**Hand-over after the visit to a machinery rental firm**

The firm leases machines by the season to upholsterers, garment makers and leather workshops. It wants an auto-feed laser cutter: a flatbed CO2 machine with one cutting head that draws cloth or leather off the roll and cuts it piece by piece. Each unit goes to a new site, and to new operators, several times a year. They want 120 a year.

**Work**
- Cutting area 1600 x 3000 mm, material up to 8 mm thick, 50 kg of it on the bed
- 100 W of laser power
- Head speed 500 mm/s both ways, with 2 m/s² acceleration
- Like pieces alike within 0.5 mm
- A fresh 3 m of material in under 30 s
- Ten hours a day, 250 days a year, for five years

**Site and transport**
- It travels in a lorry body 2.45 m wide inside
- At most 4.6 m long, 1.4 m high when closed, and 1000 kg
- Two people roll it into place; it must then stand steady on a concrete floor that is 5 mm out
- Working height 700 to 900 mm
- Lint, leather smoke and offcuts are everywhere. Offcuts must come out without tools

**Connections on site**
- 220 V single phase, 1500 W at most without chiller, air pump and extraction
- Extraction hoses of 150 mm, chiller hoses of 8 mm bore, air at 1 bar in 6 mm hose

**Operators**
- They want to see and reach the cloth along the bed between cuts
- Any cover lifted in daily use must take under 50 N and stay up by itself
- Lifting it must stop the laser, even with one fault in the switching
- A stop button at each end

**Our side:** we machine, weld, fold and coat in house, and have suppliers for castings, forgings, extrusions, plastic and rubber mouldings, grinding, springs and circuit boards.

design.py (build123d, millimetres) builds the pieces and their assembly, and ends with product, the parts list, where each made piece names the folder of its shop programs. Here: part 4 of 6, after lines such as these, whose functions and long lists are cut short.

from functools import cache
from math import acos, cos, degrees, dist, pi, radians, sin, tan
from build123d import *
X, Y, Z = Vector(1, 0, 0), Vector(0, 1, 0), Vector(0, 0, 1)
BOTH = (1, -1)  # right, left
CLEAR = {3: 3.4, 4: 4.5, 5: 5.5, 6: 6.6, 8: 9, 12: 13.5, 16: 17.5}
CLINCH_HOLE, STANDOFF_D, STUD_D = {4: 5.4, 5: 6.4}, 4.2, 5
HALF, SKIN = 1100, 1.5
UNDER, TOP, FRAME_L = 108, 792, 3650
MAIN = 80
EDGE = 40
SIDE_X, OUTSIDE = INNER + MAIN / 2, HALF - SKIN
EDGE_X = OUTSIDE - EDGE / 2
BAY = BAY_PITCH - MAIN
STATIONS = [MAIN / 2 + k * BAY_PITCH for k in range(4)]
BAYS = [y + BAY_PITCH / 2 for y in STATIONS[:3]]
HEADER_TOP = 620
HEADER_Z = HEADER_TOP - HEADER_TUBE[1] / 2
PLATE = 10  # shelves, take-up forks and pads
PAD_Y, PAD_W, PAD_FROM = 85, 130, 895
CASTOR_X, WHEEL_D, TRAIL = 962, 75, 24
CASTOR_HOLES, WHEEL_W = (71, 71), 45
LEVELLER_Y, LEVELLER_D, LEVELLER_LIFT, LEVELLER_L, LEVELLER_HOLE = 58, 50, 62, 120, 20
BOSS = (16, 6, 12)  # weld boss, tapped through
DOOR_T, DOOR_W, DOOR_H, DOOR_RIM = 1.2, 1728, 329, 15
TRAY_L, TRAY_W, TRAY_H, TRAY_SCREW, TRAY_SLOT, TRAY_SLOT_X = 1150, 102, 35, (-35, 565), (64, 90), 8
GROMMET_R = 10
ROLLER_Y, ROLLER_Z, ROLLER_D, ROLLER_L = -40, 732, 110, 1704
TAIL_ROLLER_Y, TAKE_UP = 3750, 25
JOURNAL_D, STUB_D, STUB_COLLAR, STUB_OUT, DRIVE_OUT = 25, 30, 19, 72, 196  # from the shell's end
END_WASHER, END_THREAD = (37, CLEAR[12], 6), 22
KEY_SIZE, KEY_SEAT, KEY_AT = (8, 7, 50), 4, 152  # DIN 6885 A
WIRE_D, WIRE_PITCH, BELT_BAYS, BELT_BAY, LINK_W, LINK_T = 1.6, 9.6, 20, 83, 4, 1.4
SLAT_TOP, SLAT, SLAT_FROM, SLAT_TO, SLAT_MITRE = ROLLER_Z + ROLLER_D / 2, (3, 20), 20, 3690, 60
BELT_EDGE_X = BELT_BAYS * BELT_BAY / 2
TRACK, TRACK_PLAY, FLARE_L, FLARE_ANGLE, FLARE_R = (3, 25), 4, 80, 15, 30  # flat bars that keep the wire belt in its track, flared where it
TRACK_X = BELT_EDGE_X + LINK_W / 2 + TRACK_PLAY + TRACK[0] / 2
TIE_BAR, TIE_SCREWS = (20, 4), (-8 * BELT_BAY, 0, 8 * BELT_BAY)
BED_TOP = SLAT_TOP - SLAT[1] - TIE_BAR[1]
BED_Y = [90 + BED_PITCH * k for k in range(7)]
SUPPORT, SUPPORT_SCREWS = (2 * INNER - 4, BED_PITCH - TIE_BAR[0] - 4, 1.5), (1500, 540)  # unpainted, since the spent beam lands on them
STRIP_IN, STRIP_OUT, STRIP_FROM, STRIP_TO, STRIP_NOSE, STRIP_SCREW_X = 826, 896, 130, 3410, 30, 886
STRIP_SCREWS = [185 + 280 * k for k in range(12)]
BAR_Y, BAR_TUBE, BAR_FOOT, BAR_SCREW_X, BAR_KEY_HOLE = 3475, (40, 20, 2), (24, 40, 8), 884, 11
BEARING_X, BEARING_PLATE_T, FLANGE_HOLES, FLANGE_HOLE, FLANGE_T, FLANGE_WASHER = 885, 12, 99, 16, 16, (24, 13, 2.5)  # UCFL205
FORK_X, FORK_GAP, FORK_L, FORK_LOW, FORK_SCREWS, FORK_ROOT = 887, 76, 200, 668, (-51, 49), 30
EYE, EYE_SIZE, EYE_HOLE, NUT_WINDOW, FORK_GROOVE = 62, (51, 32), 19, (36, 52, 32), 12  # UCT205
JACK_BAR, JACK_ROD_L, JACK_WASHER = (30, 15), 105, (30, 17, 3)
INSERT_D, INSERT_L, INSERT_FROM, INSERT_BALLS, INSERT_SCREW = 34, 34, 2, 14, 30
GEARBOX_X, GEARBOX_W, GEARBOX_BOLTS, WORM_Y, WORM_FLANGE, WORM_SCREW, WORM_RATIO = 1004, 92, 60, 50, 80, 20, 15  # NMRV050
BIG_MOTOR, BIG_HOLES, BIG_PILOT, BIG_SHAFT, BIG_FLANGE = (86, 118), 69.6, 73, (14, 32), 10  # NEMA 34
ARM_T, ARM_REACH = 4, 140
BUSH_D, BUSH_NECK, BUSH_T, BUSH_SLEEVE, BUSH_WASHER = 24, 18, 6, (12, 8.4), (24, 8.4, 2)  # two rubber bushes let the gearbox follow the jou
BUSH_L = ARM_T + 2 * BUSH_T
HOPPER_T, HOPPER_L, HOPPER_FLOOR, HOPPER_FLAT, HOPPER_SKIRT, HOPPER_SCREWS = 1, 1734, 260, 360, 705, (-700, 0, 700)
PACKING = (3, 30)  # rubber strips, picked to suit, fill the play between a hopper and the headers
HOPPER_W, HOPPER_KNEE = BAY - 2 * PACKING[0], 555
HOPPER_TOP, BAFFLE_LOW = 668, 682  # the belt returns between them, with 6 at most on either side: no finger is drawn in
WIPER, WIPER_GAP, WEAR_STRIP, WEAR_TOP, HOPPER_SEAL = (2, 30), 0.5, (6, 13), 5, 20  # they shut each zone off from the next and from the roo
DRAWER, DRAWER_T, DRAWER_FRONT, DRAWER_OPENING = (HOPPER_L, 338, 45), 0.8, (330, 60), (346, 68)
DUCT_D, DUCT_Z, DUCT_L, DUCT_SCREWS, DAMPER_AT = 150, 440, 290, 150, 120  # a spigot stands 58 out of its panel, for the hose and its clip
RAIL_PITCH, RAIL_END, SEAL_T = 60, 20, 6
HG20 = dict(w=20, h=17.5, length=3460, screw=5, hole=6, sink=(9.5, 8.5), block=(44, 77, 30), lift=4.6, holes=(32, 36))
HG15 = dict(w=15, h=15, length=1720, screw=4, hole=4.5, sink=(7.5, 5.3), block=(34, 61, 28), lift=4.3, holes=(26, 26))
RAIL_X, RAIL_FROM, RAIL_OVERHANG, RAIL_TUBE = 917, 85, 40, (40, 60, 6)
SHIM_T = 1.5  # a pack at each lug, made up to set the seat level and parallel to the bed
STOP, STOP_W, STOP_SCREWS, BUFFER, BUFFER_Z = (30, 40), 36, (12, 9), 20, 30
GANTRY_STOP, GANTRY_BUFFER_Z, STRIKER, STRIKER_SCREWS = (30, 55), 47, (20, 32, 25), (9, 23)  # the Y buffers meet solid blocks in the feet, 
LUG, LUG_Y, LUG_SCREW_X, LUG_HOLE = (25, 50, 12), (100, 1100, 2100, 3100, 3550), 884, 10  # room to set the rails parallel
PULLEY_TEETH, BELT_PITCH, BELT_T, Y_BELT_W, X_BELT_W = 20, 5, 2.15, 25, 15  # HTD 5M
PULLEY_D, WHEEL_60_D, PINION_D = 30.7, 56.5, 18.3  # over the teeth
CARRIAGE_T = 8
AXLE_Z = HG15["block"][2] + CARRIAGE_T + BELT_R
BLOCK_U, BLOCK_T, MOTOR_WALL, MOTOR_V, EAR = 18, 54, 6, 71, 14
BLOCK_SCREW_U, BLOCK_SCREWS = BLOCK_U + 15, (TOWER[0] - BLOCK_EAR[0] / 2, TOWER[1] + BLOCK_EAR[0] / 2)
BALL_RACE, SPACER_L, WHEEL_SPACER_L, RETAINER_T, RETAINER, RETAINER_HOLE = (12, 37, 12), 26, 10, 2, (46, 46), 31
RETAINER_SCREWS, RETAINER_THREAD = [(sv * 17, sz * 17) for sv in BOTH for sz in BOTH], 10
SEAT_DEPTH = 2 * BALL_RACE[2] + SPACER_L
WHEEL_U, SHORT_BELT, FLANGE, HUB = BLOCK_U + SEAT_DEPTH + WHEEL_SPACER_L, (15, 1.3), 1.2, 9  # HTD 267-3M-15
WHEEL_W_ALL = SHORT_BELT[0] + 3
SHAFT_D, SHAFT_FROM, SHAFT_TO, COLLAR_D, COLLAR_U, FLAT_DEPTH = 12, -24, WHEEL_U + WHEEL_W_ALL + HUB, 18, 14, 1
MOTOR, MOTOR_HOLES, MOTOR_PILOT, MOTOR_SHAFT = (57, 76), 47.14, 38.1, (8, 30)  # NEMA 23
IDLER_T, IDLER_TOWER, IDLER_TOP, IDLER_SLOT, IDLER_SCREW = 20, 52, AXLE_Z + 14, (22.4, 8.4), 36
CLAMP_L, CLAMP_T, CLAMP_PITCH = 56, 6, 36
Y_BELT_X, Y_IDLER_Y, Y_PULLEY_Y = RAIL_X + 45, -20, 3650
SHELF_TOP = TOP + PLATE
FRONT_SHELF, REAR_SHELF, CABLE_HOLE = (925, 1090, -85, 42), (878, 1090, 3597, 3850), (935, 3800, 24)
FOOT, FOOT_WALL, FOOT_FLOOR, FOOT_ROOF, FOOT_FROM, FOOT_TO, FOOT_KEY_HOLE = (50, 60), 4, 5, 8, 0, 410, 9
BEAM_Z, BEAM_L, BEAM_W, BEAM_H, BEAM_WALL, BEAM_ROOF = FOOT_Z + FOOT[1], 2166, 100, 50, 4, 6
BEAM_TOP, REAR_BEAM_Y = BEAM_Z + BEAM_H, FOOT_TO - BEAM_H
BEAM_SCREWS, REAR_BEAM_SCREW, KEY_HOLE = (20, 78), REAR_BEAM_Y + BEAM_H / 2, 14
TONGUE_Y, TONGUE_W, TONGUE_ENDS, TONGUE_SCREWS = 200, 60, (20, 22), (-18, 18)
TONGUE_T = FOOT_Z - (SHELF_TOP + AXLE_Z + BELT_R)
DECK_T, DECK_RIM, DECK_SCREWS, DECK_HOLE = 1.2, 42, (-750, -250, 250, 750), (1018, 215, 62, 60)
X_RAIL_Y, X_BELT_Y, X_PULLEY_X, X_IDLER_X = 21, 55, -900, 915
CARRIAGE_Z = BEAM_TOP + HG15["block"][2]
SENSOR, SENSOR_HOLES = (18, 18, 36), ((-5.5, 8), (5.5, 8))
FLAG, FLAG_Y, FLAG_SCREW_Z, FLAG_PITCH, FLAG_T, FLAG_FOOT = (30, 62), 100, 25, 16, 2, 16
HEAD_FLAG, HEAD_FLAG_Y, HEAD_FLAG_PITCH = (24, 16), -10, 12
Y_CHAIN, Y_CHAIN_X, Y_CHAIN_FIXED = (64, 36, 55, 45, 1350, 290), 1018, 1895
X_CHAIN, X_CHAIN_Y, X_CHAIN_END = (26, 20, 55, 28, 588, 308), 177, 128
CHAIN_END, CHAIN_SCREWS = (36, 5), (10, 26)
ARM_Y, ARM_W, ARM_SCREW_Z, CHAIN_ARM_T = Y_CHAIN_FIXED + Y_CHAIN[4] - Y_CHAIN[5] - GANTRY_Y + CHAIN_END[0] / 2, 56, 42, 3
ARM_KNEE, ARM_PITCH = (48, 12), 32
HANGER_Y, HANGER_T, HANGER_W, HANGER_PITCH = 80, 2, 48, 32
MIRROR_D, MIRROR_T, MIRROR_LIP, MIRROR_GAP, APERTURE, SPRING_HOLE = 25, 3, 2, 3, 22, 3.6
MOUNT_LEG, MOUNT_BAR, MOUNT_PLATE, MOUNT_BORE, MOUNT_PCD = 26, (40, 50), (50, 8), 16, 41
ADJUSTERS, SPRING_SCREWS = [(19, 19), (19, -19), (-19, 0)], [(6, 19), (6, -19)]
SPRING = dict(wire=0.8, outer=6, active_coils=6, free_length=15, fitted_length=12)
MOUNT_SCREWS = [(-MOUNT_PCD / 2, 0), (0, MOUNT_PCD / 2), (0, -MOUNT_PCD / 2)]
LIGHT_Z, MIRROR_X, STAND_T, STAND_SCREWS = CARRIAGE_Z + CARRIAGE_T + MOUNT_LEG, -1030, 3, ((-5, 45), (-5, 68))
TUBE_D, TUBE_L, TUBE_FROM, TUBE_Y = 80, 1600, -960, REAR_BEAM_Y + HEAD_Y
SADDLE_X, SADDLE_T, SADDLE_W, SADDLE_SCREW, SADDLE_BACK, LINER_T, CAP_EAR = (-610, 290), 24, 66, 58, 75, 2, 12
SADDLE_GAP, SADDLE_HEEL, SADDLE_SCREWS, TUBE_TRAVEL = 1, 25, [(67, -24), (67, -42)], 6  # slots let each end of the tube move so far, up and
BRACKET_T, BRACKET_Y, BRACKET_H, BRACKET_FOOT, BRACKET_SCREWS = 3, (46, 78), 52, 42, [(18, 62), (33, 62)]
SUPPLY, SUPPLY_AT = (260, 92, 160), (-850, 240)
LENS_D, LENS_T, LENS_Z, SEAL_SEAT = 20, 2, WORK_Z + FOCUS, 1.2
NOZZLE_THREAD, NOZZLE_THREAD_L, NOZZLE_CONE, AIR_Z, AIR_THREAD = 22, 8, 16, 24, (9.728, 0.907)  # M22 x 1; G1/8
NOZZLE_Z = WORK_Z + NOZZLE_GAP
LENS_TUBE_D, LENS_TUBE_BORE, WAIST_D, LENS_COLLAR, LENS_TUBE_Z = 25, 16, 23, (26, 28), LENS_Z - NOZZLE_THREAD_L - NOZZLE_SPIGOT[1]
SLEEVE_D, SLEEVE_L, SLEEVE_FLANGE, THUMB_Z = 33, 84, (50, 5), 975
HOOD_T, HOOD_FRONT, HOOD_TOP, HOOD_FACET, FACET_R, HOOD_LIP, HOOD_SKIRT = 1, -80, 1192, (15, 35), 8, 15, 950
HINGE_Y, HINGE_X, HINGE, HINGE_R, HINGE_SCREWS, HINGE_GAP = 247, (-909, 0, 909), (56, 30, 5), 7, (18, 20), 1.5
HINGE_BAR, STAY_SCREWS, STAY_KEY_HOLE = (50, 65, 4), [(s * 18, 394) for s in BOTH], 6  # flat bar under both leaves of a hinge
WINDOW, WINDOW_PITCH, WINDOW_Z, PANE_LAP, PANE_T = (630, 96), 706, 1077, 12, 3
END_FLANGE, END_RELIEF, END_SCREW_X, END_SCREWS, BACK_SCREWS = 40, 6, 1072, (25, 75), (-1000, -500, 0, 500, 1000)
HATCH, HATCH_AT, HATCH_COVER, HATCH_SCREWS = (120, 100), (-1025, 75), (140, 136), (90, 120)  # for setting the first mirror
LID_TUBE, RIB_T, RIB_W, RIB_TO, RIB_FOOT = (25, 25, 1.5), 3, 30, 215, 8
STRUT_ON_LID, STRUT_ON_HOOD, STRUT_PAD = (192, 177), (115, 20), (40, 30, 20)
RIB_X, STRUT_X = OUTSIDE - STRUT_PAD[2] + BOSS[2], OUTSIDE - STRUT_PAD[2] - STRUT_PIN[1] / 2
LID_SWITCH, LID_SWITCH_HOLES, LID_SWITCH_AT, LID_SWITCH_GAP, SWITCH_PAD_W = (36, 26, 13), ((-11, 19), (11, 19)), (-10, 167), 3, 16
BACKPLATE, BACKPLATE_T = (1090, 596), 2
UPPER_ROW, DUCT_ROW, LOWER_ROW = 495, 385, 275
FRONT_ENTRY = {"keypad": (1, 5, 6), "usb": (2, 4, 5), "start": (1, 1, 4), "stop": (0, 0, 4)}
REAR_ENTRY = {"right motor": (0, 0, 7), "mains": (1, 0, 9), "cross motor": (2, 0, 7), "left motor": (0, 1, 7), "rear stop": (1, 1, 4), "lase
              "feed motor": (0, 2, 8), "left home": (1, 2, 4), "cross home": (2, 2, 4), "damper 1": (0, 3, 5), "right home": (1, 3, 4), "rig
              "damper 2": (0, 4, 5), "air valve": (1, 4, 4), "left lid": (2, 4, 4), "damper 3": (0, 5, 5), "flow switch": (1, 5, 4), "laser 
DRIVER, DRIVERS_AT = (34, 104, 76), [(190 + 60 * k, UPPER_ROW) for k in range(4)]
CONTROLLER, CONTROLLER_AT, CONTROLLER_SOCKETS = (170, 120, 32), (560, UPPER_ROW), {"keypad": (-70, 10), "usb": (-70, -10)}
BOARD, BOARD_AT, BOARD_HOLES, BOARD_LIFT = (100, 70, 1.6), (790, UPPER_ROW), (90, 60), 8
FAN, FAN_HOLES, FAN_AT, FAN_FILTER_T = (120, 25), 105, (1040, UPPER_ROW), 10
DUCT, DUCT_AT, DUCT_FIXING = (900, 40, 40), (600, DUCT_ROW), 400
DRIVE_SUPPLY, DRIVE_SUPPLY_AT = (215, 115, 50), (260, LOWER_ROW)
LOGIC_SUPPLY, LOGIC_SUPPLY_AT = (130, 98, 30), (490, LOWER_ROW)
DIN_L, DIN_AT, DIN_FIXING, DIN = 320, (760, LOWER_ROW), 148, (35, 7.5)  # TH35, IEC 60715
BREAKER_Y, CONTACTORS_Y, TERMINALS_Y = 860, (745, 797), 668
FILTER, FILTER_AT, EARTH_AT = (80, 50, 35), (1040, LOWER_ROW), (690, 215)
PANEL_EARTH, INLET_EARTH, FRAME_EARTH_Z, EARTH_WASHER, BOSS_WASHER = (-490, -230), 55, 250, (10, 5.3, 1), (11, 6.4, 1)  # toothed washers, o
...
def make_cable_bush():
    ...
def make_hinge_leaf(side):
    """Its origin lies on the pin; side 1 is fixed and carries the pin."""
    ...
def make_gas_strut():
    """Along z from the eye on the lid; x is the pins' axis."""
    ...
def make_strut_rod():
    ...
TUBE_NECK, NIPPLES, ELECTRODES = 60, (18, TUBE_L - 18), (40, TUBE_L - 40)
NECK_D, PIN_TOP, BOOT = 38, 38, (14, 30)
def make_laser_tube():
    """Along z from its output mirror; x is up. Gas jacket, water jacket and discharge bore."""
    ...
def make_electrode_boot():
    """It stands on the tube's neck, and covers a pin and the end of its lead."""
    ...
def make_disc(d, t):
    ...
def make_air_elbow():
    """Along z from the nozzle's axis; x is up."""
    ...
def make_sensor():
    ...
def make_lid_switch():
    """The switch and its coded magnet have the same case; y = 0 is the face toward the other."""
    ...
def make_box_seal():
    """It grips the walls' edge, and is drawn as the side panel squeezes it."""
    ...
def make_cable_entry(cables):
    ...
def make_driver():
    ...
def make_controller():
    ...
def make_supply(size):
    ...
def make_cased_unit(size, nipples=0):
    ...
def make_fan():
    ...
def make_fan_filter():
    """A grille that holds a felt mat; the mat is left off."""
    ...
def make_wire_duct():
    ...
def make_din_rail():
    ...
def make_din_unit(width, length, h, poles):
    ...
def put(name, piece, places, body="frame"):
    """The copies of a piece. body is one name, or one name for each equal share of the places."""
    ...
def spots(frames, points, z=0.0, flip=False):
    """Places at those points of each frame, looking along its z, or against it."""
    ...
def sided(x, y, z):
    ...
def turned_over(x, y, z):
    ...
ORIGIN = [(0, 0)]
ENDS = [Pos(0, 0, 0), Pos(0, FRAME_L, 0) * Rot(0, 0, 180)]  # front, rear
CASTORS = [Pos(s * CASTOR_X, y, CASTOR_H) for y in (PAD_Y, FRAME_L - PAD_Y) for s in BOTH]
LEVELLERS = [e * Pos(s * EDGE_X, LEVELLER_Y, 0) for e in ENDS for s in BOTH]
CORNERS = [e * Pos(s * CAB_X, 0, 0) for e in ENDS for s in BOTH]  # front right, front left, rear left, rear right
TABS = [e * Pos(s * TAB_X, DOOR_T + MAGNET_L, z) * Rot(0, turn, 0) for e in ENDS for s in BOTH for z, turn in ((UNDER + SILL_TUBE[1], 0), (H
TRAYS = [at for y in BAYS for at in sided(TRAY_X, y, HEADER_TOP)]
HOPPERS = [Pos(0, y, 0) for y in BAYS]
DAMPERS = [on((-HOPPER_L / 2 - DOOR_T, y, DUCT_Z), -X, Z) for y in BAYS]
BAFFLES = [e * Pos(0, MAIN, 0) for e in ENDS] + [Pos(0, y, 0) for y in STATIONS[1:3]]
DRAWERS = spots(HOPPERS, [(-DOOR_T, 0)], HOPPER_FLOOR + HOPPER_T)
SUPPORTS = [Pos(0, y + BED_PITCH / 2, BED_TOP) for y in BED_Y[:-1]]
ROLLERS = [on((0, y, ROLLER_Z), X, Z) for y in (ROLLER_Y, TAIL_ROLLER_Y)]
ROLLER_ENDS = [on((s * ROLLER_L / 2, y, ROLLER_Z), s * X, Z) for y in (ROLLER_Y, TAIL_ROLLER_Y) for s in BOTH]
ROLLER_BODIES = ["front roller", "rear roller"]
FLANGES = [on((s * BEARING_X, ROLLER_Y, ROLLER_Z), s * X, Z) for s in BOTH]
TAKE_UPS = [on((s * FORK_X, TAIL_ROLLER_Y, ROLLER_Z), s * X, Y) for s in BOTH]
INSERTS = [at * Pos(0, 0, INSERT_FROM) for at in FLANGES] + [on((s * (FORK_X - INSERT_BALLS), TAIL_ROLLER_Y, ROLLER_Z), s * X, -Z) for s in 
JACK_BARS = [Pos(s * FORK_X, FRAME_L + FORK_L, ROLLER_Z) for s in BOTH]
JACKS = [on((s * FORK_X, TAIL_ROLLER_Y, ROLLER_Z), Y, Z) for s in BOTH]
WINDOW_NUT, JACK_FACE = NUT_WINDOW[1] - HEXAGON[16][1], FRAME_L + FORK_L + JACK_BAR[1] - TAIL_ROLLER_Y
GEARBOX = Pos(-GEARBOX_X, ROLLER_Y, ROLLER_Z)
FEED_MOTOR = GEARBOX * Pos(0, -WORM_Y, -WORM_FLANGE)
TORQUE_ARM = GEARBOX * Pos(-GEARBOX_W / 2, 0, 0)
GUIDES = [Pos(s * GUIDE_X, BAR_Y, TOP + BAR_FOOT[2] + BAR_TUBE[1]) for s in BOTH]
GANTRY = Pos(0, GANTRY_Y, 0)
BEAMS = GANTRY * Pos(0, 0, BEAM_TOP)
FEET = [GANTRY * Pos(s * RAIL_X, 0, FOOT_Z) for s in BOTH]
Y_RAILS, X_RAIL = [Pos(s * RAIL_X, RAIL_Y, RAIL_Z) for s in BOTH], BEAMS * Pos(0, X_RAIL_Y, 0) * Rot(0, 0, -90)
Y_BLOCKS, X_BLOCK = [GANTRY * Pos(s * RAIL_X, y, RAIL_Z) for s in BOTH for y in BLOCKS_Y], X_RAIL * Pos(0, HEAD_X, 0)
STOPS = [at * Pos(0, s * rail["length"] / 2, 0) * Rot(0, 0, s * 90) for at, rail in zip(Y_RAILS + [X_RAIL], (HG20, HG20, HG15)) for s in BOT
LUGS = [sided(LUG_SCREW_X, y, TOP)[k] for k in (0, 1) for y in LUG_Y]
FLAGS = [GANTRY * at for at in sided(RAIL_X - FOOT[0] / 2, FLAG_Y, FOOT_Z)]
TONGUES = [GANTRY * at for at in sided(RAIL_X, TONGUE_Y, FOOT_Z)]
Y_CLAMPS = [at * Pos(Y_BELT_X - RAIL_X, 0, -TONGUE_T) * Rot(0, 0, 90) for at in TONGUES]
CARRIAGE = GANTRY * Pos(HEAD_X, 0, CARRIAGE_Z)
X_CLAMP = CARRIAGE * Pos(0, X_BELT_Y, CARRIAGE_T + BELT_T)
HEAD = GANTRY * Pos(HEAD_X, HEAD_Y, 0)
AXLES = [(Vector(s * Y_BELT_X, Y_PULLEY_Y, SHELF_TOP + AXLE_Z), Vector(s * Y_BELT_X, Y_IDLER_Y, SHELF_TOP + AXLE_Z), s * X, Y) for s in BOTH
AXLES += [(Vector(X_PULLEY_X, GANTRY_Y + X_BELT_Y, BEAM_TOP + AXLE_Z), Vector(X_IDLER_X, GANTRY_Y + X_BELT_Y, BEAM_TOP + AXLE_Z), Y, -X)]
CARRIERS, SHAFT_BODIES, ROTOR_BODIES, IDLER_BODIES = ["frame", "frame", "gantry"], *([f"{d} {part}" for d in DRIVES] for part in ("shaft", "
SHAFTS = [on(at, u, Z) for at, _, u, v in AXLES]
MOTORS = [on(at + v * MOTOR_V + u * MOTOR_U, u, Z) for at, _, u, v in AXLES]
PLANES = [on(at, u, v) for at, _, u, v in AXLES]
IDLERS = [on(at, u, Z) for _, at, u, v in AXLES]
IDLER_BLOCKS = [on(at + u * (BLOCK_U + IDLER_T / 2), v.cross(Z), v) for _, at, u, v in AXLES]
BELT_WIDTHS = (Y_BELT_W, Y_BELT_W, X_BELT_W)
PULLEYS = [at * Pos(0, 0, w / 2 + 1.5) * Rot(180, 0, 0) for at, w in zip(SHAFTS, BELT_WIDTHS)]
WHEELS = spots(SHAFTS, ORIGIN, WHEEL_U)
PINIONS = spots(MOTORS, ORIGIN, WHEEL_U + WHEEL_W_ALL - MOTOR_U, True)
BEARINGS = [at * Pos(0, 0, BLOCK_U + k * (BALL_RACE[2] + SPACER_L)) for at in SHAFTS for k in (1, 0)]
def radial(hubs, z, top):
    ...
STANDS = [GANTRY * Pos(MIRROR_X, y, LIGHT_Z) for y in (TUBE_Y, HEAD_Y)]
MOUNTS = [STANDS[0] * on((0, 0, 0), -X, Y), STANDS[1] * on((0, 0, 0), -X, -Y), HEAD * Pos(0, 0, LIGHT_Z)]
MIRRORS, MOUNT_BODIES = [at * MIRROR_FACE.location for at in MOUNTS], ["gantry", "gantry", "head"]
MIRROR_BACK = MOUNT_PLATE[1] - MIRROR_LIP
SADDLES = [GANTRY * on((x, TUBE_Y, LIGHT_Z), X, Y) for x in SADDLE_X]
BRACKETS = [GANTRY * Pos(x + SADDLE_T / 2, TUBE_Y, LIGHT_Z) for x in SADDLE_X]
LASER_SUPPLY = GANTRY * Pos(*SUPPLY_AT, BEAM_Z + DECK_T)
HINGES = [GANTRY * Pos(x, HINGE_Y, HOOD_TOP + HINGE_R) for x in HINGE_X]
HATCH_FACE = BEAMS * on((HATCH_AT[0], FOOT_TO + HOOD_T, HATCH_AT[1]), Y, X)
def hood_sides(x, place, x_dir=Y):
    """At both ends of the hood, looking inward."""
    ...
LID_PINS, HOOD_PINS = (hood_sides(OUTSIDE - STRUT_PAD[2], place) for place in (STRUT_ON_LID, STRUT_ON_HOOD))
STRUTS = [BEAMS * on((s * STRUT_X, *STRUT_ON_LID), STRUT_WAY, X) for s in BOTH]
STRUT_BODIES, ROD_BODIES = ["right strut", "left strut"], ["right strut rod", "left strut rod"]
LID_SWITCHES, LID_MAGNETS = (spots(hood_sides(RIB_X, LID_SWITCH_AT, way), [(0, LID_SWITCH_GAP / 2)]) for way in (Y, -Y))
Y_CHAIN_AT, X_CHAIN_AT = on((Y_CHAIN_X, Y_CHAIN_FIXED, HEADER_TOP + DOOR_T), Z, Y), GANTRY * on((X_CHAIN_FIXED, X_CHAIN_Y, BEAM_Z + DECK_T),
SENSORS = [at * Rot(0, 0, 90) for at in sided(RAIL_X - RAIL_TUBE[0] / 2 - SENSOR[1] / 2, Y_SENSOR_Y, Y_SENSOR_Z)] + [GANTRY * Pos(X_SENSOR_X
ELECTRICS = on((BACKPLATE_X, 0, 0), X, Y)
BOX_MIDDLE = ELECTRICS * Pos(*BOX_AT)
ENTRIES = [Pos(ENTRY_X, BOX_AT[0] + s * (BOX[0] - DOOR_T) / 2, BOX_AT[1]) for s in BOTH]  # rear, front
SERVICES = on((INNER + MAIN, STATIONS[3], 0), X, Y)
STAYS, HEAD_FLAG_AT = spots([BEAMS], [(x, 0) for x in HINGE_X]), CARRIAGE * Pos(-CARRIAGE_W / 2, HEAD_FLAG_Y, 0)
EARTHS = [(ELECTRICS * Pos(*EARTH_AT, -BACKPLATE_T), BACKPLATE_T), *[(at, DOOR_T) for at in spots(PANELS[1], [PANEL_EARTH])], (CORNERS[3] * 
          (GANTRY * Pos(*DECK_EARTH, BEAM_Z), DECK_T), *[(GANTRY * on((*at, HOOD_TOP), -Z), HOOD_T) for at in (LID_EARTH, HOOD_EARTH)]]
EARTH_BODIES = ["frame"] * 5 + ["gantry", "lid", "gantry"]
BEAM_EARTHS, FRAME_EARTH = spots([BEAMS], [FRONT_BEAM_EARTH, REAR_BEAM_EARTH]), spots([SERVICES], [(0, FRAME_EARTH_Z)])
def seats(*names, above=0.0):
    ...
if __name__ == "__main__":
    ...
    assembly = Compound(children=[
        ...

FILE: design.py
        *put("Upper edge rail", make_upper_edge_rail(), sided(EDGE_X, FRAME_L / 2, TOP - EDGE / 2)),  # Upper edge rail
        *put("Edge post", make_edge_post(), [at for y in STATIONS[1:3] for at in sided(EDGE_X, y, UNDER + EDGE)]),  # Edge post
        *put("Corner post", make_corner_post(), [Pos(EDGE_X, STATIONS[0], UNDER + EDGE), *sided(EDGE_X, STATIONS[3], UNDER + EDGE)]),  # Corner post
        *put("Drive post", make_drive_post(), sided(EDGE_X, STATIONS[0], UNDER + EDGE)[1:]),  # Drive post
        *put("Corner pad", make_corner_pad(), [e * at for e in ENDS for at in turned_over(CASTOR_X, PAD_Y, UNDER - PLATE / 2)]),  # Corner pad
        *put("Base plate", make_base_plate(), spots(CORNERS, ORIGIN, UNDER)),  # Base plate
        *put("Door tab", make_door_tab(), TABS),  # Door tab
        *put("Bearing plate", make_bearing_plate(), [Pos(x, ROLLER_Y, ROLLER_Z) for x in (BEARING_X - BEARING_PLATE_T, -BEARING_X)]),  # Bearing plate
        *put("Fork plate", make_fork_plate(), [Pos(s * SIDE_X, FRAME_L, ROLLER_Z) for s in BOTH]),  # Fork plate
        *put("Take-up fork", make_take_up_fork(), [Pos(s * FORK_X, FRAME_L, ROLLER_Z) for s in BOTH]),  # Take-up fork
        *put("Front shelf", make_front_shelf(), turned_over(SIDE_X, 0, TOP + PLATE / 2)),  # Front shelf
        *put("Rear shelf", make_rear_shelf(), turned_over(SIDE_X, FRAME_L, TOP + PLATE / 2)),  # Rear shelf
        *put("Baffle", make_baffle(), spots(BAFFLES, ORIGIN, BAFFLE_LOW)),  # Baffle
        *put("Lower baffle", make_lower_baffle(), spots(BAFFLES[2:], ORIGIN, HEADER_TOP)),  # Lower baffle
        *put("Earth boss", make_boss(), FRAME_EARTH),  # Earth boss
        *put("Rivet nut M4", rivet_nut(4), seats("support", "tie", "tray", "service", "channel")),  # Rivet nut M4
        *put("Rivet nut M5", rivet_nut(5), seats("hopper", "backplate", "cheek", "panel")),  # Rivet nut M5
        *put("Rivet nut M6", rivet_nut(6), seats("bar")),  # Rivet nut M6
        *put("Rivet nut M8", rivet_nut(8), seats("lug", "torque arm")),  # Rivet nut M8
        *put("Cable bush", make_cable_bush(), sided(*CABLE_HOLE[:2], SHELF_TOP)),  # Cable bush
        *put("Castor", make_castor(), CASTORS),  # Castor
        *put("Castor wheel", make_castor_wheel(), CASTORS),  # Castor wheel
        *put("Castor hub", make_castor_hub(), [at * on(WHEEL_AT, Y) for at in CASTORS]),  # Castor hub
        *put("Castor screw", cap_screw(8, 12), spots(CASTORS, grid(*CASTOR_HOLES), -CASTOR_PLATE, True)),  # Castor screw

        *put("Levelling foot", make_levelling_foot(), spots(LEVELLERS, ORIGIN, LEVELLER_LIFT)),  # Levelling foot
        *put("Foot nut", nut(16, True), spots(LEVELLERS, ORIGIN, CASTOR_H, True)),  # Foot nut

        *put("Hopper", make_hopper(), HOPPERS),  # Hopper
        *put("Hopper end", make_hopper_end(), spots(HOPPERS, [(HOPPER_L / 2, 0)])),  # Hopper end
        *put("Outlet end", make_outlet_end(), spots(HOPPERS, [(-HOPPER_L / 2 - DOOR_T, 0)])),  # Outlet end
        *put("Hopper packing", make_hopper_packing(), [on((0, y + s * BAY / 2, HEADER_Z), -s * Y, X) for y in BAYS for s in BOTH]),  # Hopper packing
        *put("Hopper screw", button_screw(5, 16), seats("hopper", above=PACKING[0] + HOPPER_T)),  # Hopper screw
        *put("Hopper seal", make_hopper_seal(), [at for y in BAYS for at in sided(HOPPER_L / 2 + DOOR_T, y, TOP - MAIN)]),  # Hopper seal
        *put("Wear strip", make_wear_strip(), [e * Pos(0, BAYS[0] - (HOPPER_W - HOPPER_T) / 2, HOPPER_TOP) for e in ENDS]),  # Wear strip
        *put("Wiper", make_wiper(), spots(BAFFLES, ORIGIN, ROLLER_Z - ROLLER_D / 2 + WIPER_GAP)),  # Wiper
        *put("Scrap drawer", make_scrap_drawer(), DRAWERS),  # Scrap drawer
        *put("Drawer front", make_drawer_front(), spots(DRAWERS, [(-DRAWER[0] / 2, 0)], DRAWER_FRONT[1] / 2)),  # Drawer front
        *put("Damper", make_damper(), DAMPERS),  # Damper
        *put("Damper blade", make_damper_blade(), DAMPERS, ["damper 1", "damper 2", "damper 3"]),  # Damper blade
        *put("Damper nut", clinch_nut(5), spots(DAMPERS, grid(DUCT_SCREWS, DUCT_SCREWS), -DOOR_T, True)),  # Damper nut
        *put("Damper screw", button_screw(5, 8), spots(DAMPERS, grid(DUCT_SCREWS, DUCT_SCREWS), 2)),  # Damper screw
        *put("Support plate", make_support_plate(), SUPPORTS),  # Support plate
        *put("Support screw", button_screw(4, 10), seats("support", above=SUPPORT[2])),  # Support screw
        *put("Slat tie", make_slat_tie(), [Pos(0, y, BED_TOP) for y in BED_Y]),  # Slat tie
        *put("Slat", make_slat(), [Pos((k - (BELT_BAYS - 1) / 2) * BELT_BAY, SLAT_FROM, SLAT_TOP) for k in range(BELT_BAYS)]),  # Slat
        *put("Belt guide", make_belt_guide(), turned_over(TRACK_X, BED_Y[0] - TIE_BAR[0] / 2, BED_TOP + TIE_BAR[1] + TRACK[1] / 2)),  # Belt guide
        *put("Tie screw", button_screw(4, 12), seats("tie", above=TIE_BAR[1])),  # Tie screw

        *put("Roller shell", make_roller_shell(), ROLLERS, ROLLER_BODIES),  # Roller shell
        *put("Roller cover", make_roller_cover(), ROLLERS, ROLLER_BODIES),  # Roller cover
        *put("Roller hub", make_roller_hub(), ROLLER_ENDS, ROLLER_BODIES),  # Roller hub
        *put("Journal", make_journal(), [ROLLER_ENDS[0], *ROLLER_ENDS[2:]], ["front roller", "rear roller", "rear roller"]),  # Journal
        *put("Drive journal", make_drive_journal(), [ROLLER_ENDS[1]], "front roller"),  # Drive journal
        *put("Key", make_key(), [ROLLER_ENDS[1] * Pos(JOURNAL_D / 2 - KEY_SEAT, 0, KEY_AT)], "front roller"),  # Key
        *put("Flange bearing", make_flange_bearing(), FLANGES),  # Flange bearing
        *put("Flange insert", make_bearing_insert(), INSERTS[:2], "front roller"),  # Flange insert
        *put("Flange washer", ring(*FLANGE_WASHER, "ISO7089 M12"), spots(FLANGES, [(s * FLANGE_HOLES / 2, 0) for s in BOTH], FLANGE_T)),  # Flange washer
        *put("Flange screw", hex_bolt(12, 30), spots(FLANGES, [(s * FLANGE_HOLES / 2, 0) for s in BOTH], FLANGE_T + FLANGE_WASHER[2])),  # Flange screw
        *put("Take-up bearing", make_take_up_bearing(), TAKE_UPS),  # Take-up bearing
        *put("Take-up insert", make_bearing_insert(), INSERTS[2:], "rear roller"),  # Take-up insert
        *put("Insert screw", set_screw(6, 6), radial(INSERTS, INSERT_SCREW, JOURNAL_D / 2 + 6), ROLLER_BODIES),  # Insert screw
        *put("Jack bar", make_jack_bar(), JACK_BARS),  # Jack bar
        *put("Jack bar screw", cap_screw(5, 25), [at * on((0, JACK_BAR[1], z), Y) for at in JACK_BARS for z in FORK_SCREWS]),  # Jack bar screw
        *put("Jack rod", threaded_rod(16, JACK_ROD_L), spots(JACKS, ORIGIN, WINDOW_NUT + JACK_ROD_L)),  # Jack rod
        *put("Window nut", nut(16), spots(JACKS, ORIGIN, WINDOW_NUT)),  # Window nut
        *put("Eye nut", nut(16, True), spots(JACKS, ORIGIN, EYE)),  # Eye nut
        *put("Jack washer", ring(*JACK_WASHER, "ISO7089 M16"), spots(JACKS, ORIGIN, JACK_FACE)),  # Jack washer
        *put("Jack nut", lock_nut(16), spots(JACKS, ORIGIN, JACK_FACE + JACK_WASHER[2])),  # Jack nut
        *put("Wire belt", make_wire_belt(), [Pos(0, (ROLLER_Y + TAIL_ROLLER_Y) / 2, ROLLER_Z)]),  # Wire belt
        *put("Belt edge", make_belt_edge(), sided(BELT_EDGE_X, (ROLLER_Y + TAIL_ROLLER_Y) / 2, ROLLER_Z)),  # Belt edge
        *put("Gearbox", make_gearbox(), [GEARBOX]),  # Gearbox
        *put("Worm wheel", make_worm_wheel(), [GEARBOX], "front roller"),  # Worm wheel
        *put("Worm", make_worm(), [FEED_MOTOR], "feed rotor"),  # Worm
        *put("Feed motor", make_feed_motor(), [FEED_MOTOR]),  # Feed motor
        *put("Feed rotor", make_feed_rotor(), [FEED_MOTOR], "feed rotor"),  # Feed rotor
        *put("Feed motor screw", cap_screw(6, 20), spots([FEED_MOTOR], grid(BIG_HOLES, BIG_HOLES), -BIG_FLANGE, True)),  # Feed motor screw
        *put("Worm screw", set_screw(4, 5), [FEED_MOTOR * on((-BIG_SHAFT[0] / 2 - 5, 0, WORM_SCREW), -X)], "feed rotor"),  # Worm screw
        *put("Gearbox spacer", make_gearbox_spacer(), spots(INSERTS[1:2], ORIGIN, INSERT_L), "front roller"),  # Gearbox spacer
        *put("End washer", make_end_washer(), [TORQUE_ARM * on((0, 0, 0), -X)], "front roller"),  # End washer
        *put("End screw", cap_screw(12, 25), [TORQUE_ARM * on((-END_WASHER[2], 0, 0), -X)], "front roller"),  # End screw
        *put("Torque arm", make_torque_arm(), [TORQUE_ARM]),  # Torque arm
        *put("Gearbox screw", cap_screw(8, 12), [TORQUE_ARM * on((-ARM_T, y, z), -X) for y, z in grid(GEARBOX_BOLTS, GEARBOX_BOLTS)]),  # Gearbox screw
        *put("Arm bush", make_arm_bush(), [at * Rot(turn, 0, 0) for at in seats("torque arm", above=BUSH_L / 2) for turn in (0, 180)]),  # Arm bush
        *put("Bush sleeve", ring(*BUSH_SLEEVE, BUSH_L), seats("torque arm")),  # Bush sleeve
        *put("Bush washer", ring(*BUSH_WASHER), seats("torque arm", above=BUSH_L)),  # Bush washer
        *put("Torque arm screw", cap_screw(8, 30), seats("torque arm", above=BUSH_L + BUSH_WASHER[2])),  # Torque arm screw
        *put("Edge strip", make_edge_strip(), turned_over(STRIP_IN, STRIP_FROM, TOP + SKIN / 2)),  # Edge strip
        *put("Strip screw", button_screw(4, 6), [Pos(s * STRIP_SCREW_X, y, TOP + SKIN) for s in BOTH for y in STRIP_SCREWS]),  # Strip screw
        *put("Bar foot", make_bar_foot(), sided(BAR_SCREW_X, BAR_Y, TOP)),  # Bar foot
        *put("Infeed bar", make_infeed_bar(), [Pos(0, BAR_Y, TOP + BAR_FOOT[2] + BAR_TUBE[1] / 2)]),  # Infeed bar
        *put("Bar screw", cap_screw(6, 20), seats("bar", above=BAR_FOOT[2] + BAR_TUBE[2])),  # Bar screw
        *put("Infeed guide", make_infeed_guide(), GUIDES),  # Infeed guide
        *put("Guide nut", rivet_nut(4), seats("guide")),  # Guide nut
        *put("Guide screw", button_screw(4, 10), seats("guide", above=SKIN)),  # Guide screw

        *put("Beam shim", make_beam_shim(), LUGS),  # Beam shim
        *put("Rail beam right", make_rail_beam_right(), Y_RAILS[:1]),  # Rail beam right
        *put("Rail beam left", make_rail_beam_left(), Y_RAILS[1:]),  # Rail beam left
        *put("Beam lug", make_beam_lug(), spots(LUGS, [(RAIL_X - RAIL_TUBE[0] / 2 - LUG_SCREW_X, 0)], SHIM_T)),  # Beam lug
        *put("Lug screw", cap_screw(8, 30), seats("lug", above=SHIM_T + LUG[2])),  # Lug screw
        *put("Y rail", make_rail(HG20), Y_RAILS),  # Y rail
        *put("Y rail screw", cap_screw(5, 16), spots(Y_RAILS, [(0, y) for y in rail_holes(HG20)], HG20["h"] - HG20["sink"][1])),  # Y rail screw
        *put("Y block", make_rail_block(HG20), Y_BLOCKS, "gantry"),  # Y block
        *put("Y block seal", make_block_seal(HG20), spots(Y_BLOCKS, [(0, s * (HG20["block"][1] - SEAL_T) / 2) for s in BOTH]), "gantry"),  # Y block seal
        *put("Gantry stop", make_gantry_stop(), STOPS[:4]),  # Gantry stop
        *put("Gantry stop screw", cap_screw(5, 60), spots(STOPS[:4], [(STOP_SCREWS[0], s * STOP_SCREWS[1]) for s in BOTH], GANTRY_STOP[1])),  # Gantry stop screw
        *put("End stop", make_end_stop(), STOPS[4:], "gantry"),  # End stop
        *put("Stop screw", cap_screw(5, 45), spots(STOPS[4:], [(STOP_SCREWS[0], s * STOP_SCREWS[1]) for s in BOTH], STOP[1]), "gantry"),  # Stop screw
        *put("Buffer", make_buffer(), [at * on((0, 0, z), -X) for at, z in zip(STOPS, [GANTRY_BUFFER_Z] * 4 + [BUFFER_Z] * 2)], CARRIERS),  # Buffer

        *put("Drive block", make_drive_block(), spots(PLANES[::2], ORIGIN, BLOCK_U), CARRIERS[::2]),  # Drive block
        *put("Drive block left", make_drive_block_left(), [PLANES[1] * Pos(0, 0, BLOCK_U) * Rot(0, 0, 180)]),  # Drive block left
        *put("Block screw", cap_screw(6, 20), [Pos(at + u * BLOCK_SCREW_U + v * k + Z * (EAR - AXLE_Z)) for at, _, u, v in AXLES for k in BLOCK_SCREWS], CARRIERS),  # Block screw
        *put("Bearing outer", ring(BALL_RACE[1], 19.6, BALL_RACE[2]), BEARINGS, CARRIERS),  # Bearing outer
        *put("Bearing inner", ring(19.5, BALL_RACE[0], BALL_RACE[2]), BEARINGS, SHAFT_BODIES),  # Bearing inner
        *put("Outer spacer", make_outer_spacer(), spots(SHAFTS, ORIGIN, BLOCK_U + BALL_RACE[2]), CARRIERS),  # Outer spacer
        *put("Inner spacer", make_inner_spacer(), spots(SHAFTS, ORIGIN, BLOCK_U + BALL_RACE[2]), SHAFT_BODIES),  # Inner spacer
        *put("Wheel spacer", make_wheel_spacer(), spots(SHAFTS, ORIGIN, BLOCK_U + SEAT_DEPTH), SHAFT_BODIES),  # Wheel spacer
        *put("Bearing retainer", make_bearing_retainer(), spots(PLANES, ORIGIN, BLOCK_U - RETAINER_T), CARRIERS),  # Bearing retainer
        *put("Retainer screw", button_screw(4, 10), spots(PLANES, RETAINER_SCREWS, BLOCK_U - RETAINER_T, True), CARRIERS),  # Retainer screw
        *put("Drive shaft", make_drive_shaft(), SHAFTS, SHAFT_BODIES),  # Drive shaft
        *put("Y pulley", make_drive_pulley(Y_BELT_W), PULLEYS[:2], SHAFT_BODIES[:2]),  # Y pulley
        *put("X pulley", make_drive_pulley(X_BELT_W), PULLEYS[2:], SHAFT_BODIES[2:]),  # X pulley
        *put("Pulley screw", set_screw(5, 8), [radial([at], w + 3 + HUB / 2, SHAFT_D / 2 - FLAT_DEPTH + 8)[0] for at, w in zip(PULLEYS, BELT_WIDTHS)], SHAFT_BODIES),  # Pulley screw
        *put("Reduction wheel", make_reduction_wheel(), WHEELS, SHAFT_BODIES),  # Reduction wheel
        *put("Wheel screw", set_screw(5, 8), radial(WHEELS, WHEEL_W_ALL + HUB / 2, SHAFT_D / 2 - FLAT_DEPTH + 8), SHAFT_BODIES),  # Wheel screw
        *put("Axis motor", make_axis_motor(), MOTORS, CARRIERS),  # Axis motor
        *put("Axis rotor", make_axis_rotor(), MOTORS, ROTOR_BODIES),  # Axis rotor
        *put("Motor screw", cap_screw(4, 10), spots(MOTORS, grid(MOTOR_HOLES, MOTOR_HOLES), MOTOR_WALL), CARRIERS),  # Motor screw
        *put("Pinion", make_pinion(), PINIONS, ROTOR_BODIES),  # Pinion
        *put("Pinion screw", set_screw(3, 5), radial(PINIONS, WHEEL_W_ALL + HUB / 2, MOTOR_SHAFT[0] / 2 - 0.5 + 5), ROTOR_BODIES),  # Pinion screw
        *put("Short belt", make_belt(MOTOR_V, WHEEL_60_D, PINION_D, *SHORT_BELT), spots(PLANES, ORIGIN, WHEEL_U + WHEEL_W_ALL / 2), CARRIERS),  # Short belt
        *put("Idler block", make_idler_block(), IDLER_BLOCKS, CARRIERS),  # Idler block
        *put("Idler block screw", cap_screw(6, 20), [at * on((s * IDLER_SCREW, EAR - AXLE_Z, 0), Y) for at in IDLER_BLOCKS for s in BOTH], CARRIERS),  # Idler block screw
        *put("Y idler", make_idler(Y_BELT_W), spots(IDLERS[:2], ORIGIN, -Y_BELT_W / 2 - 1.5), IDLER_BODIES[:2]),  # Y idler
        *put("Y idler sleeve", make_idler_sleeve(Y_BELT_W), IDLERS[:2]),  # Y idler sleeve
        *put("Y axle", cap_screw(8, 65), spots(IDLERS[:2], ORIGIN, -Y_BELT_W / 2 - 3.5, True)),  # Y axle
        *put("X idler", make_idler(X_BELT_W), spots(IDLERS[2:], ORIGIN, -X_BELT_W / 2 - 1.5), IDLER_BODIES[2:]),  # X idler
        *put("X idler sleeve", make_idler_sleeve(X_BELT_W), IDLERS[2:], "gantry"),  # X idler sleeve
        *put("X axle", cap_screw(8, 60), spots(IDLERS[2:], ORIGIN, -X_BELT_W / 2 - 3.5, True), "gantry"),  # X axle
        *put("Axle washer", ring(16, 8.4, 1.6, "ISO7089 M8"), spots(IDLERS, ORIGIN, BLOCK_U + IDLER_T), CARRIERS),  # Axle washer
        *put("Axle nut", lock_nut(8), spots(IDLERS, ORIGIN, BLOCK_U + IDLER_T + 1.6), CARRIERS),  # Axle nut
        *put("Tension screw", cap_screw(5, 30), radial(IDLER_BLOCKS, 0, 4 + 30), CARRIERS),  # Tension screw
        *put("Y belt", make_belt(Y_PULLEY_Y - Y_IDLER_Y, PULLEY_D, PULLEY_D, Y_BELT_W, BELT_T), [at * Rot(0, 0, 180) for at in PLANES[:2]]),  # Y belt
        *put("X belt", make_belt(X_IDLER_X - X_PULLEY_X, PULLEY_D, PULLEY_D, X_BELT_W, BELT_T), [PLANES[2] * Rot(0, 0, 180)], "gantry"),  # X belt

        *put("Gantry foot", make_gantry_foot(), FEET, "gantry"),  # Gantry foot
        *put("Striker", make_striker(), [at * Pos(0, y, FOOT_FLOOR) * Rot(0, 0, turn) for at in FEET for y, turn in ((FOOT_FROM, 0), (FOOT_TO, 180))], "gantry"),  # Striker
        *put("Striker screw", sunk_screw(16), spots(FEET, STRIKER_SCREWS_Y, 0, True), "gantry"),  # Striker screw
        *put("Foot screw", cap_screw(5, 10), spots(FEET, BLOCK_SCREWS_Y, FOOT_FLOOR), "gantry"),  # Foot screw
        *put("Belt tongue", make_belt_tongue(), TONGUES, "gantry"),  # Belt tongue
        *put("Tongue screw", cap_screw(5, 12), spots(TONGUES, [(0, y) for y in TONGUE_SCREWS], FOOT_FLOOR), "gantry"),  # Tongue screw
        *put("Y clamp", make_belt_clamp(Y_BELT_W, 4), spots(Y_CLAMPS, ORIGIN, -BELT_T, True), "gantry"),  # Y clamp
        *put("Y clamp screw", cap_screw(4, 16), spots(Y_CLAMPS, clamp_holes(Y_BELT_W), TONGUE_T), "gantry"),  # Y clamp screw
        *put("Home flag", make_home_flag(), FLAGS, "gantry"),  # Home flag
        *put("Flag screw", button_screw(4, 6), [at * on((-FLAG_T, s * FLAG_PITCH / 2, FLAG_SCREW_Z), -X) for at in FLAGS for s in BOTH], "gantry"),  # Flag screw
        *put("Chain arm", make_chain_arm(), spots(FEET[:1], [(FOOT[0] / 2, ARM_Y)]), "gantry"),  # Chain arm
        *put("Chain arm screw", cap_screw(4, 8), [FEET[0] * on((FOOT[0] / 2 + CHAIN_ARM_T, ARM_Y + s * ARM_PITCH / 2, ARM_SCREW_Z), X) for s in BOTH], "gantry"),  # Chain arm screw
        *put("Front beam", make_front_beam(), [GANTRY * Pos(0, 0, BEAM_Z)], "gantry"),  # Front beam
        *put("Rear beam", make_rear_beam(), [GANTRY * Pos(0, REAR_BEAM_Y, BEAM_Z)], "gantry"),  # Rear beam
        *put("Beam screw", cap_screw(8, 12), spots(FEET, [(0, y) for y in (*BEAM_SCREWS, REAR_BEAM_SCREW)], FOOT[1] + BEAM_WALL), "gantry"),  # Beam screw
        *put("Front beam cap", make_beam_cap(BEAM_W), [GANTRY * on((s * BEAM_L / 2, BEAM_W / 2, BEAM_Z), s * X, s * Y) for s in BOTH], "gantry"),  # Front beam cap
        *put("Rear beam cap", make_beam_cap(BEAM_H), [GANTRY * on((s * BEAM_L / 2, REAR_BEAM_SCREW, BEAM_Z), s * X, s * Y) for s in BOTH], "gantry"),  # Rear beam cap
        *put("Deck", make_deck(), [GANTRY * Pos(0, (BEAM_W + REAR_BEAM_Y) / 2, BEAM_Z)], "gantry"),  # Deck
        *put("Deck screw", button_screw(4, 6), [GANTRY * on((x, y, BEAM_Z + BEAM_H / 2), way) for y, way in ((BEAM_W + DECK_T, Y), (REAR_BEAM_Y - DECK_T, -Y)) for x in DECK_SCREWS], "gantry"),  # Deck screw
        *put("Grommet", make_grommet(*DECK_HOLE[2:], GROMMET_R, DECK_T), [GANTRY * Pos(*DECK_HOLE[:2], BEAM_Z)], "gantry"),  # Grommet
        *put("X rail", make_rail(HG15), [X_RAIL], "gantry"),  # X rail
        *put("X rail screw", cap_screw(4, 16), spots([X_RAIL], [(0, y) for y in rail_holes(HG15)], HG15["h"] - HG15["sink"][1]), "gantry"),  # X rail screw
        *put("X block", make_rail_block(HG15), [X_BLOCK], "head"),  # X block
        *put("X block seal", make_block_seal(HG15), spots([X_BLOCK], [(0, s * (HG15["block"][1] - SEAL_T) / 2) for s in BOTH]), "head"),  # X block seal
        *put("Carriage", make_carriage(), [CARRIAGE], "head"),  # Carriage
        *put("Carriage screw", cap_screw(4, 12), spots([X_BLOCK], grid(*HG15["holes"]), HG15["block"][2] + CARRIAGE_T), "head"),  # Carriage screw
        *put("Head flag", make_head_flag(), [HEAD_FLAG_AT], "head"),  # Head flag
        *put("Head flag screw", button_screw(3, 8), [HEAD_FLAG_AT * on((-FLAG_T, s * HEAD_FLAG_PITCH / 2, CARRIAGE_T / 2), -X) for s in BOTH], "head"),  # Head flag screw
        *put("X clamp", make_belt_clamp(X_BELT_W, CLEAR[4]), [X_CLAMP], "head"),  # X clamp
        *put("X clamp screw", cap_screw(4, 16), spots([X_CLAMP], clamp_holes(X_BELT_W), CLAMP_T), "head"),  # X clamp screw
        *put("Chain hanger", make_chain_hanger(), [CARRIAGE * Pos(0, 0, CARRIAGE_T)], "head"),  # Chain hanger
        *put("Hanger screw", cap_screw(4, 8), spots([CARRIAGE], [(s * HANGER_PITCH / 2, HANGER_Y) for s in BOTH], CARRIAGE_T + HANGER_T), "head"),  # Hanger screw

        *put("Cable tray", make_cable_tray(), TRAYS),  # Cable tray
        *put("Tray screw", button_screw(4, 10), seats("tray", above=DOOR_T)),  # Tray screw
        *put("Tray grommet", make_grommet(*TRAY_SLOT, GROMMET_R, DOOR_T), spots(TRAYS[2:3], [(TRAY_SLOT_X, 0)])),  # Tray grommet
        *put("Y chain", make_chain(Y_CHAIN, Keep.BOTTOM), [Y_CHAIN_AT]),  # Y chain
        *put("Y chain loop", make_chain(Y_CHAIN, Keep.TOP), [Y_CHAIN_AT], "gantry"),  # Y chain loop
        *put("X chain", make_chain(X_CHAIN, Keep.BOTTOM), [X_CHAIN_AT], "gantry"),  # X chain
        *put("X chain loop", make_chain(X_CHAIN, Keep.TOP), [X_CHAIN_AT], "head"),  # X chain loop
        *put("Anchor screw", button_screw(4, 6), spots([Y_CHAIN_AT, X_CHAIN_AT], [(x, 0) for x in CHAIN_SCREWS], -DOOR_T, True), ["frame", "gantry"]),  # Anchor screw
        *put("Chain screw", button_screw(4, 8), [at * Pos(c[4] - c[5] + x, 0, chain_height(c) + t) for at, c, t in ((Y_CHAIN_AT, Y_CHAIN, CHAIN_ARM_T), (X_CHAIN_AT, X_CHAIN, HANGER_T)) for x in CHAIN_SCREWS], ["gantry", "head"]),  # Chain screw

        *put("Mirror stand", make_mirror_stand(), STANDS, "gantry"),  # Mirror stand
        *put("Stand screw", cap_screw(5, 10), spots(STANDS, STAND_SCREWS, BEAM_TOP - LIGHT_Z + STAND_T), "gantry"),  # Stand screw
        *put("Mirror block", make_mirror_block(), MOUNTS, MOUNT_BODIES),  # Mirror block
        *put("Mount screw", cap_screw(4, 10), spots(MOUNTS[:2], MOUNT_SCREWS, -MOUNT_LEG - STAND_T, True), "gantry"),  # Mount screw
        *put("Mirror plate", make_mirror_plate(), MIRRORS, MOUNT_BODIES),  # Mirror plate
        *put("Mirror", make_disc(MIRROR_D, MIRROR_T), MIRRORS, MOUNT_BODIES),  # Mirror
        *put("Mirror ring", make_mirror_ring(), spots(MIRRORS, ORIGIN, MIRROR_T), MOUNT_BODIES),  # Mirror ring
        *put("Adjuster", thumb_screw(20, 10), spots(MIRRORS, ADJUSTERS, 20 - MIRROR_LIP - MIRROR_GAP), MOUNT_BODIES),  # Adjuster
        *put("Adjuster nut", nut(4), spots(MIRRORS, ADJUSTERS, MIRROR_BACK), MOUNT_BODIES),  # Adjuster nut
        *put("Mirror spring", make_mirror_spring(), spots(MIRRORS, SPRING_SCREWS, MIRROR_BACK), MOUNT_BODIES),  # Mirror spring
        *put("Spring screw", cap_screw(3, 30), spots(MIRRORS, SPRING_SCREWS, MIRROR_BACK + SPRING["fitted_length"]), MOUNT_BODIES),  # Spring screw
        *put("Focus sleeve", make_focus_sleeve(), [HEAD * Pos(0, 0, CARRIAGE_Z)], "head"),  # Focus sleeve
        *put("Sleeve screw", cap_screw(4, 20), spots([HEAD], MOUNT_SCREWS, CARRIAGE_Z - SLEEVE_FLANGE[1], True), "head"),  # Sleeve screw
        *put("Thumb screw", thumb_screw(10, 16), [HEAD * on((0, -WAIST_D / 2 - 10, THUMB_Z), -Y)], "head"),  # Thumb screw
        *put("Lens tube", make_lens_tube(), [HEAD * Pos(0, 0, LENS_TUBE_Z)], "focus"),  # Lens tube
        *put("Lens seal", make_lens_seal(), [HEAD * Pos(0, 0, LENS_Z + LENS_T + SEAL_SEAT / 2)], "focus"),  # Lens seal
        *put("Lens", make_disc(LENS_D, LENS_T), [HEAD * Pos(0, 0, LENS_Z)], "focus"),  # Lens
        *put("Nozzle", make_nozzle(), [HEAD * Pos(0, 0, NOZZLE_Z)], "focus"),  # Nozzle
        *put("Air elbow", make_air_elbow(), [HEAD * on((0, 0, NOZZLE_Z + AIR_Z), X, Z)], "focus"),  # Air elbow
        *put("Saddle bracket", make_saddle_bracket(), BRACKETS, "gantry"),  # Saddle bracket
        *put("Bracket screw", cap_screw(5, 10), spots(BRACKETS, BRACKET_SCREWS, BEAM_TOP - LIGHT_Z + BRACKET_T), "gantry"),  # Bracket screw
        *put("Tube saddle", make_tube_saddle(), SADDLES, "gantry"),  # Tube saddle

        *put("Saddle screw", cap_screw(5, 16), spots(SADDLES, SADDLE_SCREWS, SADDLE_T / 2 + BRACKET_T), "gantry"),  # Saddle screw
        *put("Tube liner", make_tube_liner(), SADDLES, "gantry"),  # Tube liner
        *put("Laser tube", make_laser_tube(), [GANTRY * on((TUBE_FROM, TUBE_Y, LIGHT_Z), X, Z)], "gantry"),  # Laser tube
        *put("Electrode boot", make_electrode_boot(), [GANTRY * Pos(TUBE_FROM + z, TUBE_Y, LIGHT_Z + NECK_D / 2) for z in ELECTRODES], "gantry"),  # Electrode boot
        *put("Tube cap", make_tube_cap(), SADDLES, "gantry"),  # Tube cap
        *put("Cap screw", thumb_screw(25, 20, 5, 7.5), [at * on((s * SADDLE_SCREW, SADDLE_GAP + CAP_EAR, 0), Y) for at in SADDLES for s in BOTH], "gantry"),  # Cap screw
        *put("Laser supply", make_supply(SUPPLY), [LASER_SUPPLY], "gantry"),  # Laser supply
        *put("Supply nut", clinch_nut(4), spots([LASER_SUPPLY], unit_ears(SUPPLY), -DECK_T, True), "gantry"),  # Supply nut
        *put("Supply screw", cap_screw(4, 6), spots([LASER_SUPPLY], unit_ears(SUPPLY), UNIT_EAR_T), "gantry"),  # Supply screw

        *put("Hood back", make_hood_back(), [BEAMS], "gantry"),  # Hood back
        *put("Hood end right", make_hood_end_right(), [BEAMS * Pos(HALF, 0, 0)], "gantry"),  # Hood end right
        *put("Hood end left", make_hood_end_left(), [BEAMS * Pos(-HALF, 0, 0)], "gantry"),  # Hood end left
        *put("Strut pad", make_strut_pad(), hood_sides(OUTSIDE, STRUT_ON_HOOD), "gantry"),  # Strut pad
        *put("Switch pad", make_switch_pad(), LID_SWITCHES, "gantry"),  # Switch pad
        *put("Hatch nut", clinch_nut(4), spots([HATCH_FACE], grid(*HATCH_SCREWS), -HOOD_T, True), "gantry"),  # Hatch nut
        *put("Hatch cover", make_hatch_cover(), [HATCH_FACE], "gantry"),  # Hatch cover
        *put("Hatch screw", button_screw(4, 6), spots([HATCH_FACE], grid(*HATCH_SCREWS), HOOD_T), "gantry"),  # Hatch screw
        *put("Hood screw", button_screw(5, 8), spots([BEAMS], [(s * END_SCREW_X, y) for s in BOTH for y in END_SCREWS], SKIN), "gantry"),  # Hood screw
        *put("Back screw", button_screw(4, 6), [BEAMS * on((x, FOOT_TO + HOOD_T, -BEAM_H / 2), Y) for x in BACK_SCREWS], "gantry"),  # Back screw
        *put("Lid", make_lid(), [BEAMS], "lid"),  # Lid
        *put("Lid tube", make_lid_tube(), [BEAMS * Pos(0, *LID_TUBE_AT)], "lid"),  # Lid tube
        *put("Lid rib", make_lid_rib(), spots([BEAMS], [(s * (RIB_X + RIB_T / 2), 0) for s in BOTH]), "lid"),  # Lid rib
        *put("Strut boss", make_boss(), hood_sides(RIB_X, STRUT_ON_LID), "lid"),  # Strut boss
        *put("Window", make_window(), [GANTRY * Pos(k * WINDOW_PITCH, HOOD_FRONT + HOOD_T, WINDOW_Z) for k in (-1, 0, 1)], "lid"),  # Window
        *put("Hinge", make_hinge_leaf(1), HINGES, "gantry"),  # Hinge
        *put("Hinge leaf", make_hinge_leaf(-1), HINGES, "lid"),  # Hinge leaf
        *put("Hinge stay", make_hinge_stay(), STAYS, "gantry"),  # Hinge stay
        *put("Stay screw", cap_screw(5, 10), spots(STAYS, STAY_SCREWS, HINGE_BAR[2]), "gantry"),  # Stay screw
        *put("Hinge bar", make_hinge_bar(), spots(STAYS, [(0, HINGE_Y)], HOOD_H - HOOD_T), "lid"),  # Hinge bar
        *put("Hinge screw", button_screw(4, 10), spots([BEAMS], hinge_holes(1) + hinge_holes(-1), HOOD_H + HINGE[2]), ["gantry", "lid"]),  # Hinge screw
        *put("Gas strut", make_gas_strut(), STRUTS, STRUT_BODIES),  # Gas strut
        *put("Strut rod", make_strut_rod(), STRUTS, ROD_BODIES),  # Strut rod
        *put("Strut pin", make_shoulder_screw(), LID_PINS + HOOD_PINS, ["lid", "gantry"]),  # Strut pin
        *put("Lid switch", make_lid_switch(), LID_SWITCHES, "gantry"),  # Lid switch
        *put("Lid switch screw", button_screw(4, 20), spots(LID_SWITCHES, LID_SWITCH_HOLES, LID_SWITCH[2]), "gantry"),  # Lid switch screw
        *put("Lid magnet", make_lid_switch(), LID_MAGNETS, "lid"),  # Lid magnet
        *put("Lid magnet screw", button_screw(4, 16), spots(LID_MAGNETS, LID_SWITCH_HOLES, LID_SWITCH[2]), "lid"),  # Lid magnet screw
        *put("Sensor", make_sensor(), SENSORS, CARRIERS),  # Sensor
        *put("Sensor screw", button_screw(3, 25), [at * on((x, SENSOR[1] / 2, z), Y) for at in SENSORS for x, z in SENSOR_HOLES], CARRIERS),  # Sensor screw

        *put("Backplate", make_backplate(), [ELECTRICS]),  # Backplate
        *put("Box wall", make_box_wall(), [BOX_MIDDLE, BOX_MIDDLE * Rot(0, 0, 180)]),  # Box wall
        *put("Box seal", make_box_seal(), [BOX_MIDDLE]),  # Box seal
        *put("Rear entry", make_cable_entry(REAR_ENTRY), ENTRIES[:1]),  # Rear entry
        *put("Front entry", make_cable_entry(FRONT_ENTRY), ENTRIES[1:]),  # Front entry
        *put("Backplate screw", cap_screw(5, 12), seats("backplate", above=BACKPLATE_T)),  # Backplate screw
        *put("Unit nut", clinch_nut(4), spots([ELECTRICS], BACKPLATE_NUTS, -BACKPLATE_T, True)),  # Unit nut
        *put("Stepper driver", make_driver(), spots([ELECTRICS], DRIVERS_AT)),  # Stepper driver
        *put("Controller", make_controller(), spots([ELECTRICS], [CONTROLLER_AT])),  # Controller
        *put("Drive supply", make_supply(DRIVE_SUPPLY), spots([ELECTRICS], [DRIVE_SUPPLY_AT])),  # Drive supply
        *put("Logic supply", make_supply(LOGIC_SUPPLY), spots([ELECTRICS], [LOGIC_SUPPLY_AT])),  # Logic supply
        *put("Mains filter", make_cased_unit(FILTER), spots([ELECTRICS], [FILTER_AT])),  # Mains filter
        *put("Wire duct", make_wire_duct(), spots([ELECTRICS], [DUCT_AT])),  # Wire duct
        *put("Unit screw", cap_screw(4, 6), spots([ELECTRICS], UNIT_SCREWS["ear"], UNIT_EAR_T) + spots([ELECTRICS], UNIT_SCREWS["rail"], 1)),  # Unit screw
        *put("DIN rail", make_din_rail(), spots([ELECTRICS], [DIN_AT])),  # DIN rail
        *put("Breaker", make_din_unit(36, 80, 72, 2), spots([ELECTRICS], [(BREAKER_Y, LOWER_ROW)])),  # Breaker
        *put("Contactor", make_din_unit(45, 76, 86, 4), spots([ELECTRICS], [(y, LOWER_ROW) for y in CONTACTORS_Y])),  # Contactor
        *put("Terminal row", make_din_unit(96, 50, 46, 12), spots([ELECTRICS], [(TERMINALS_Y, LOWER_ROW)])),  # Terminal row
        *put("Fan", make_fan(), spots([ELECTRICS], [FAN_AT])),  # Fan
        *put("Fan filter", make_fan_filter(), spots([ELECTRICS], [FAN_AT], FAN[1])),  # Fan filter
        *put("Fan screw", cap_screw(4, 40), spots([ELECTRICS], UNIT_SCREWS["fan"], FAN[1] + FAN_FILTER_T)),  # Fan screw
        *put("Earth stud", make_earth_stud(), [at for at, t in EARTHS], EARTH_BODIES),  # Earth stud
        *put("Earth washer", ring(*EARTH_WASHER), [at * Pos(0, 0, t) for at, t in EARTHS] + BEAM_EARTHS, EARTH_BODIES + ["gantry"] * 2),  # Earth washer
        *put("Earth nut", nut(5), [at * Pos(0, 0, t + EARTH_WASHER[2]) for at, t in EARTHS], EARTH_BODIES),  # Earth nut
        *put("Earth screw", cap_screw(5, 10), spots(BEAM_EARTHS, ORIGIN, EARTH_WASHER[2]), "gantry"),  # Earth screw
        *put("Boss washer", ring(*BOSS_WASHER), spots(FRAME_EARTH, ORIGIN, BOSS[2])),  # Boss washer
        *put("Frame earth screw", cap_screw(6, 10), spots(FRAME_EARTH, ORIGIN, BOSS[2] + BOSS_WASHER[2])),  # Frame earth screw
        *put("Standoff", ring(STANDOFF_D, 3, BOARD_LIFT, "STANDOFF M3x8"), spots([ELECTRICS], about(BOARD_AT, grid(*BOARD_HOLES)), -BACKPLATE_T)),  # Standoff
        *put("Interlock board", make_interlock_board(), spots([ELECTRICS], [BOARD_AT], BOARD_LIFT - BACKPLATE_T)),  # Interlock board
        *put("Board screw", button_screw(3, 6), spots([ELECTRICS], about(BOARD_AT, grid(*BOARD_HOLES)), BOARD_LIFT - BACKPLATE_T + BOARD[2])),  # Board screw
        *put("Flow switch", make_cased_unit(FLOW_SWITCH, 9), [SERVICES * Pos(0, FLOW_Z) * Rot(0, 0, 90)]),  # Flow switch
        *put("Air valve", make_cased_unit(AIR_VALVE, 10), [SERVICES * Pos(0, VALVE_Z) * Rot(0, 0, 90)]),  # Air valve
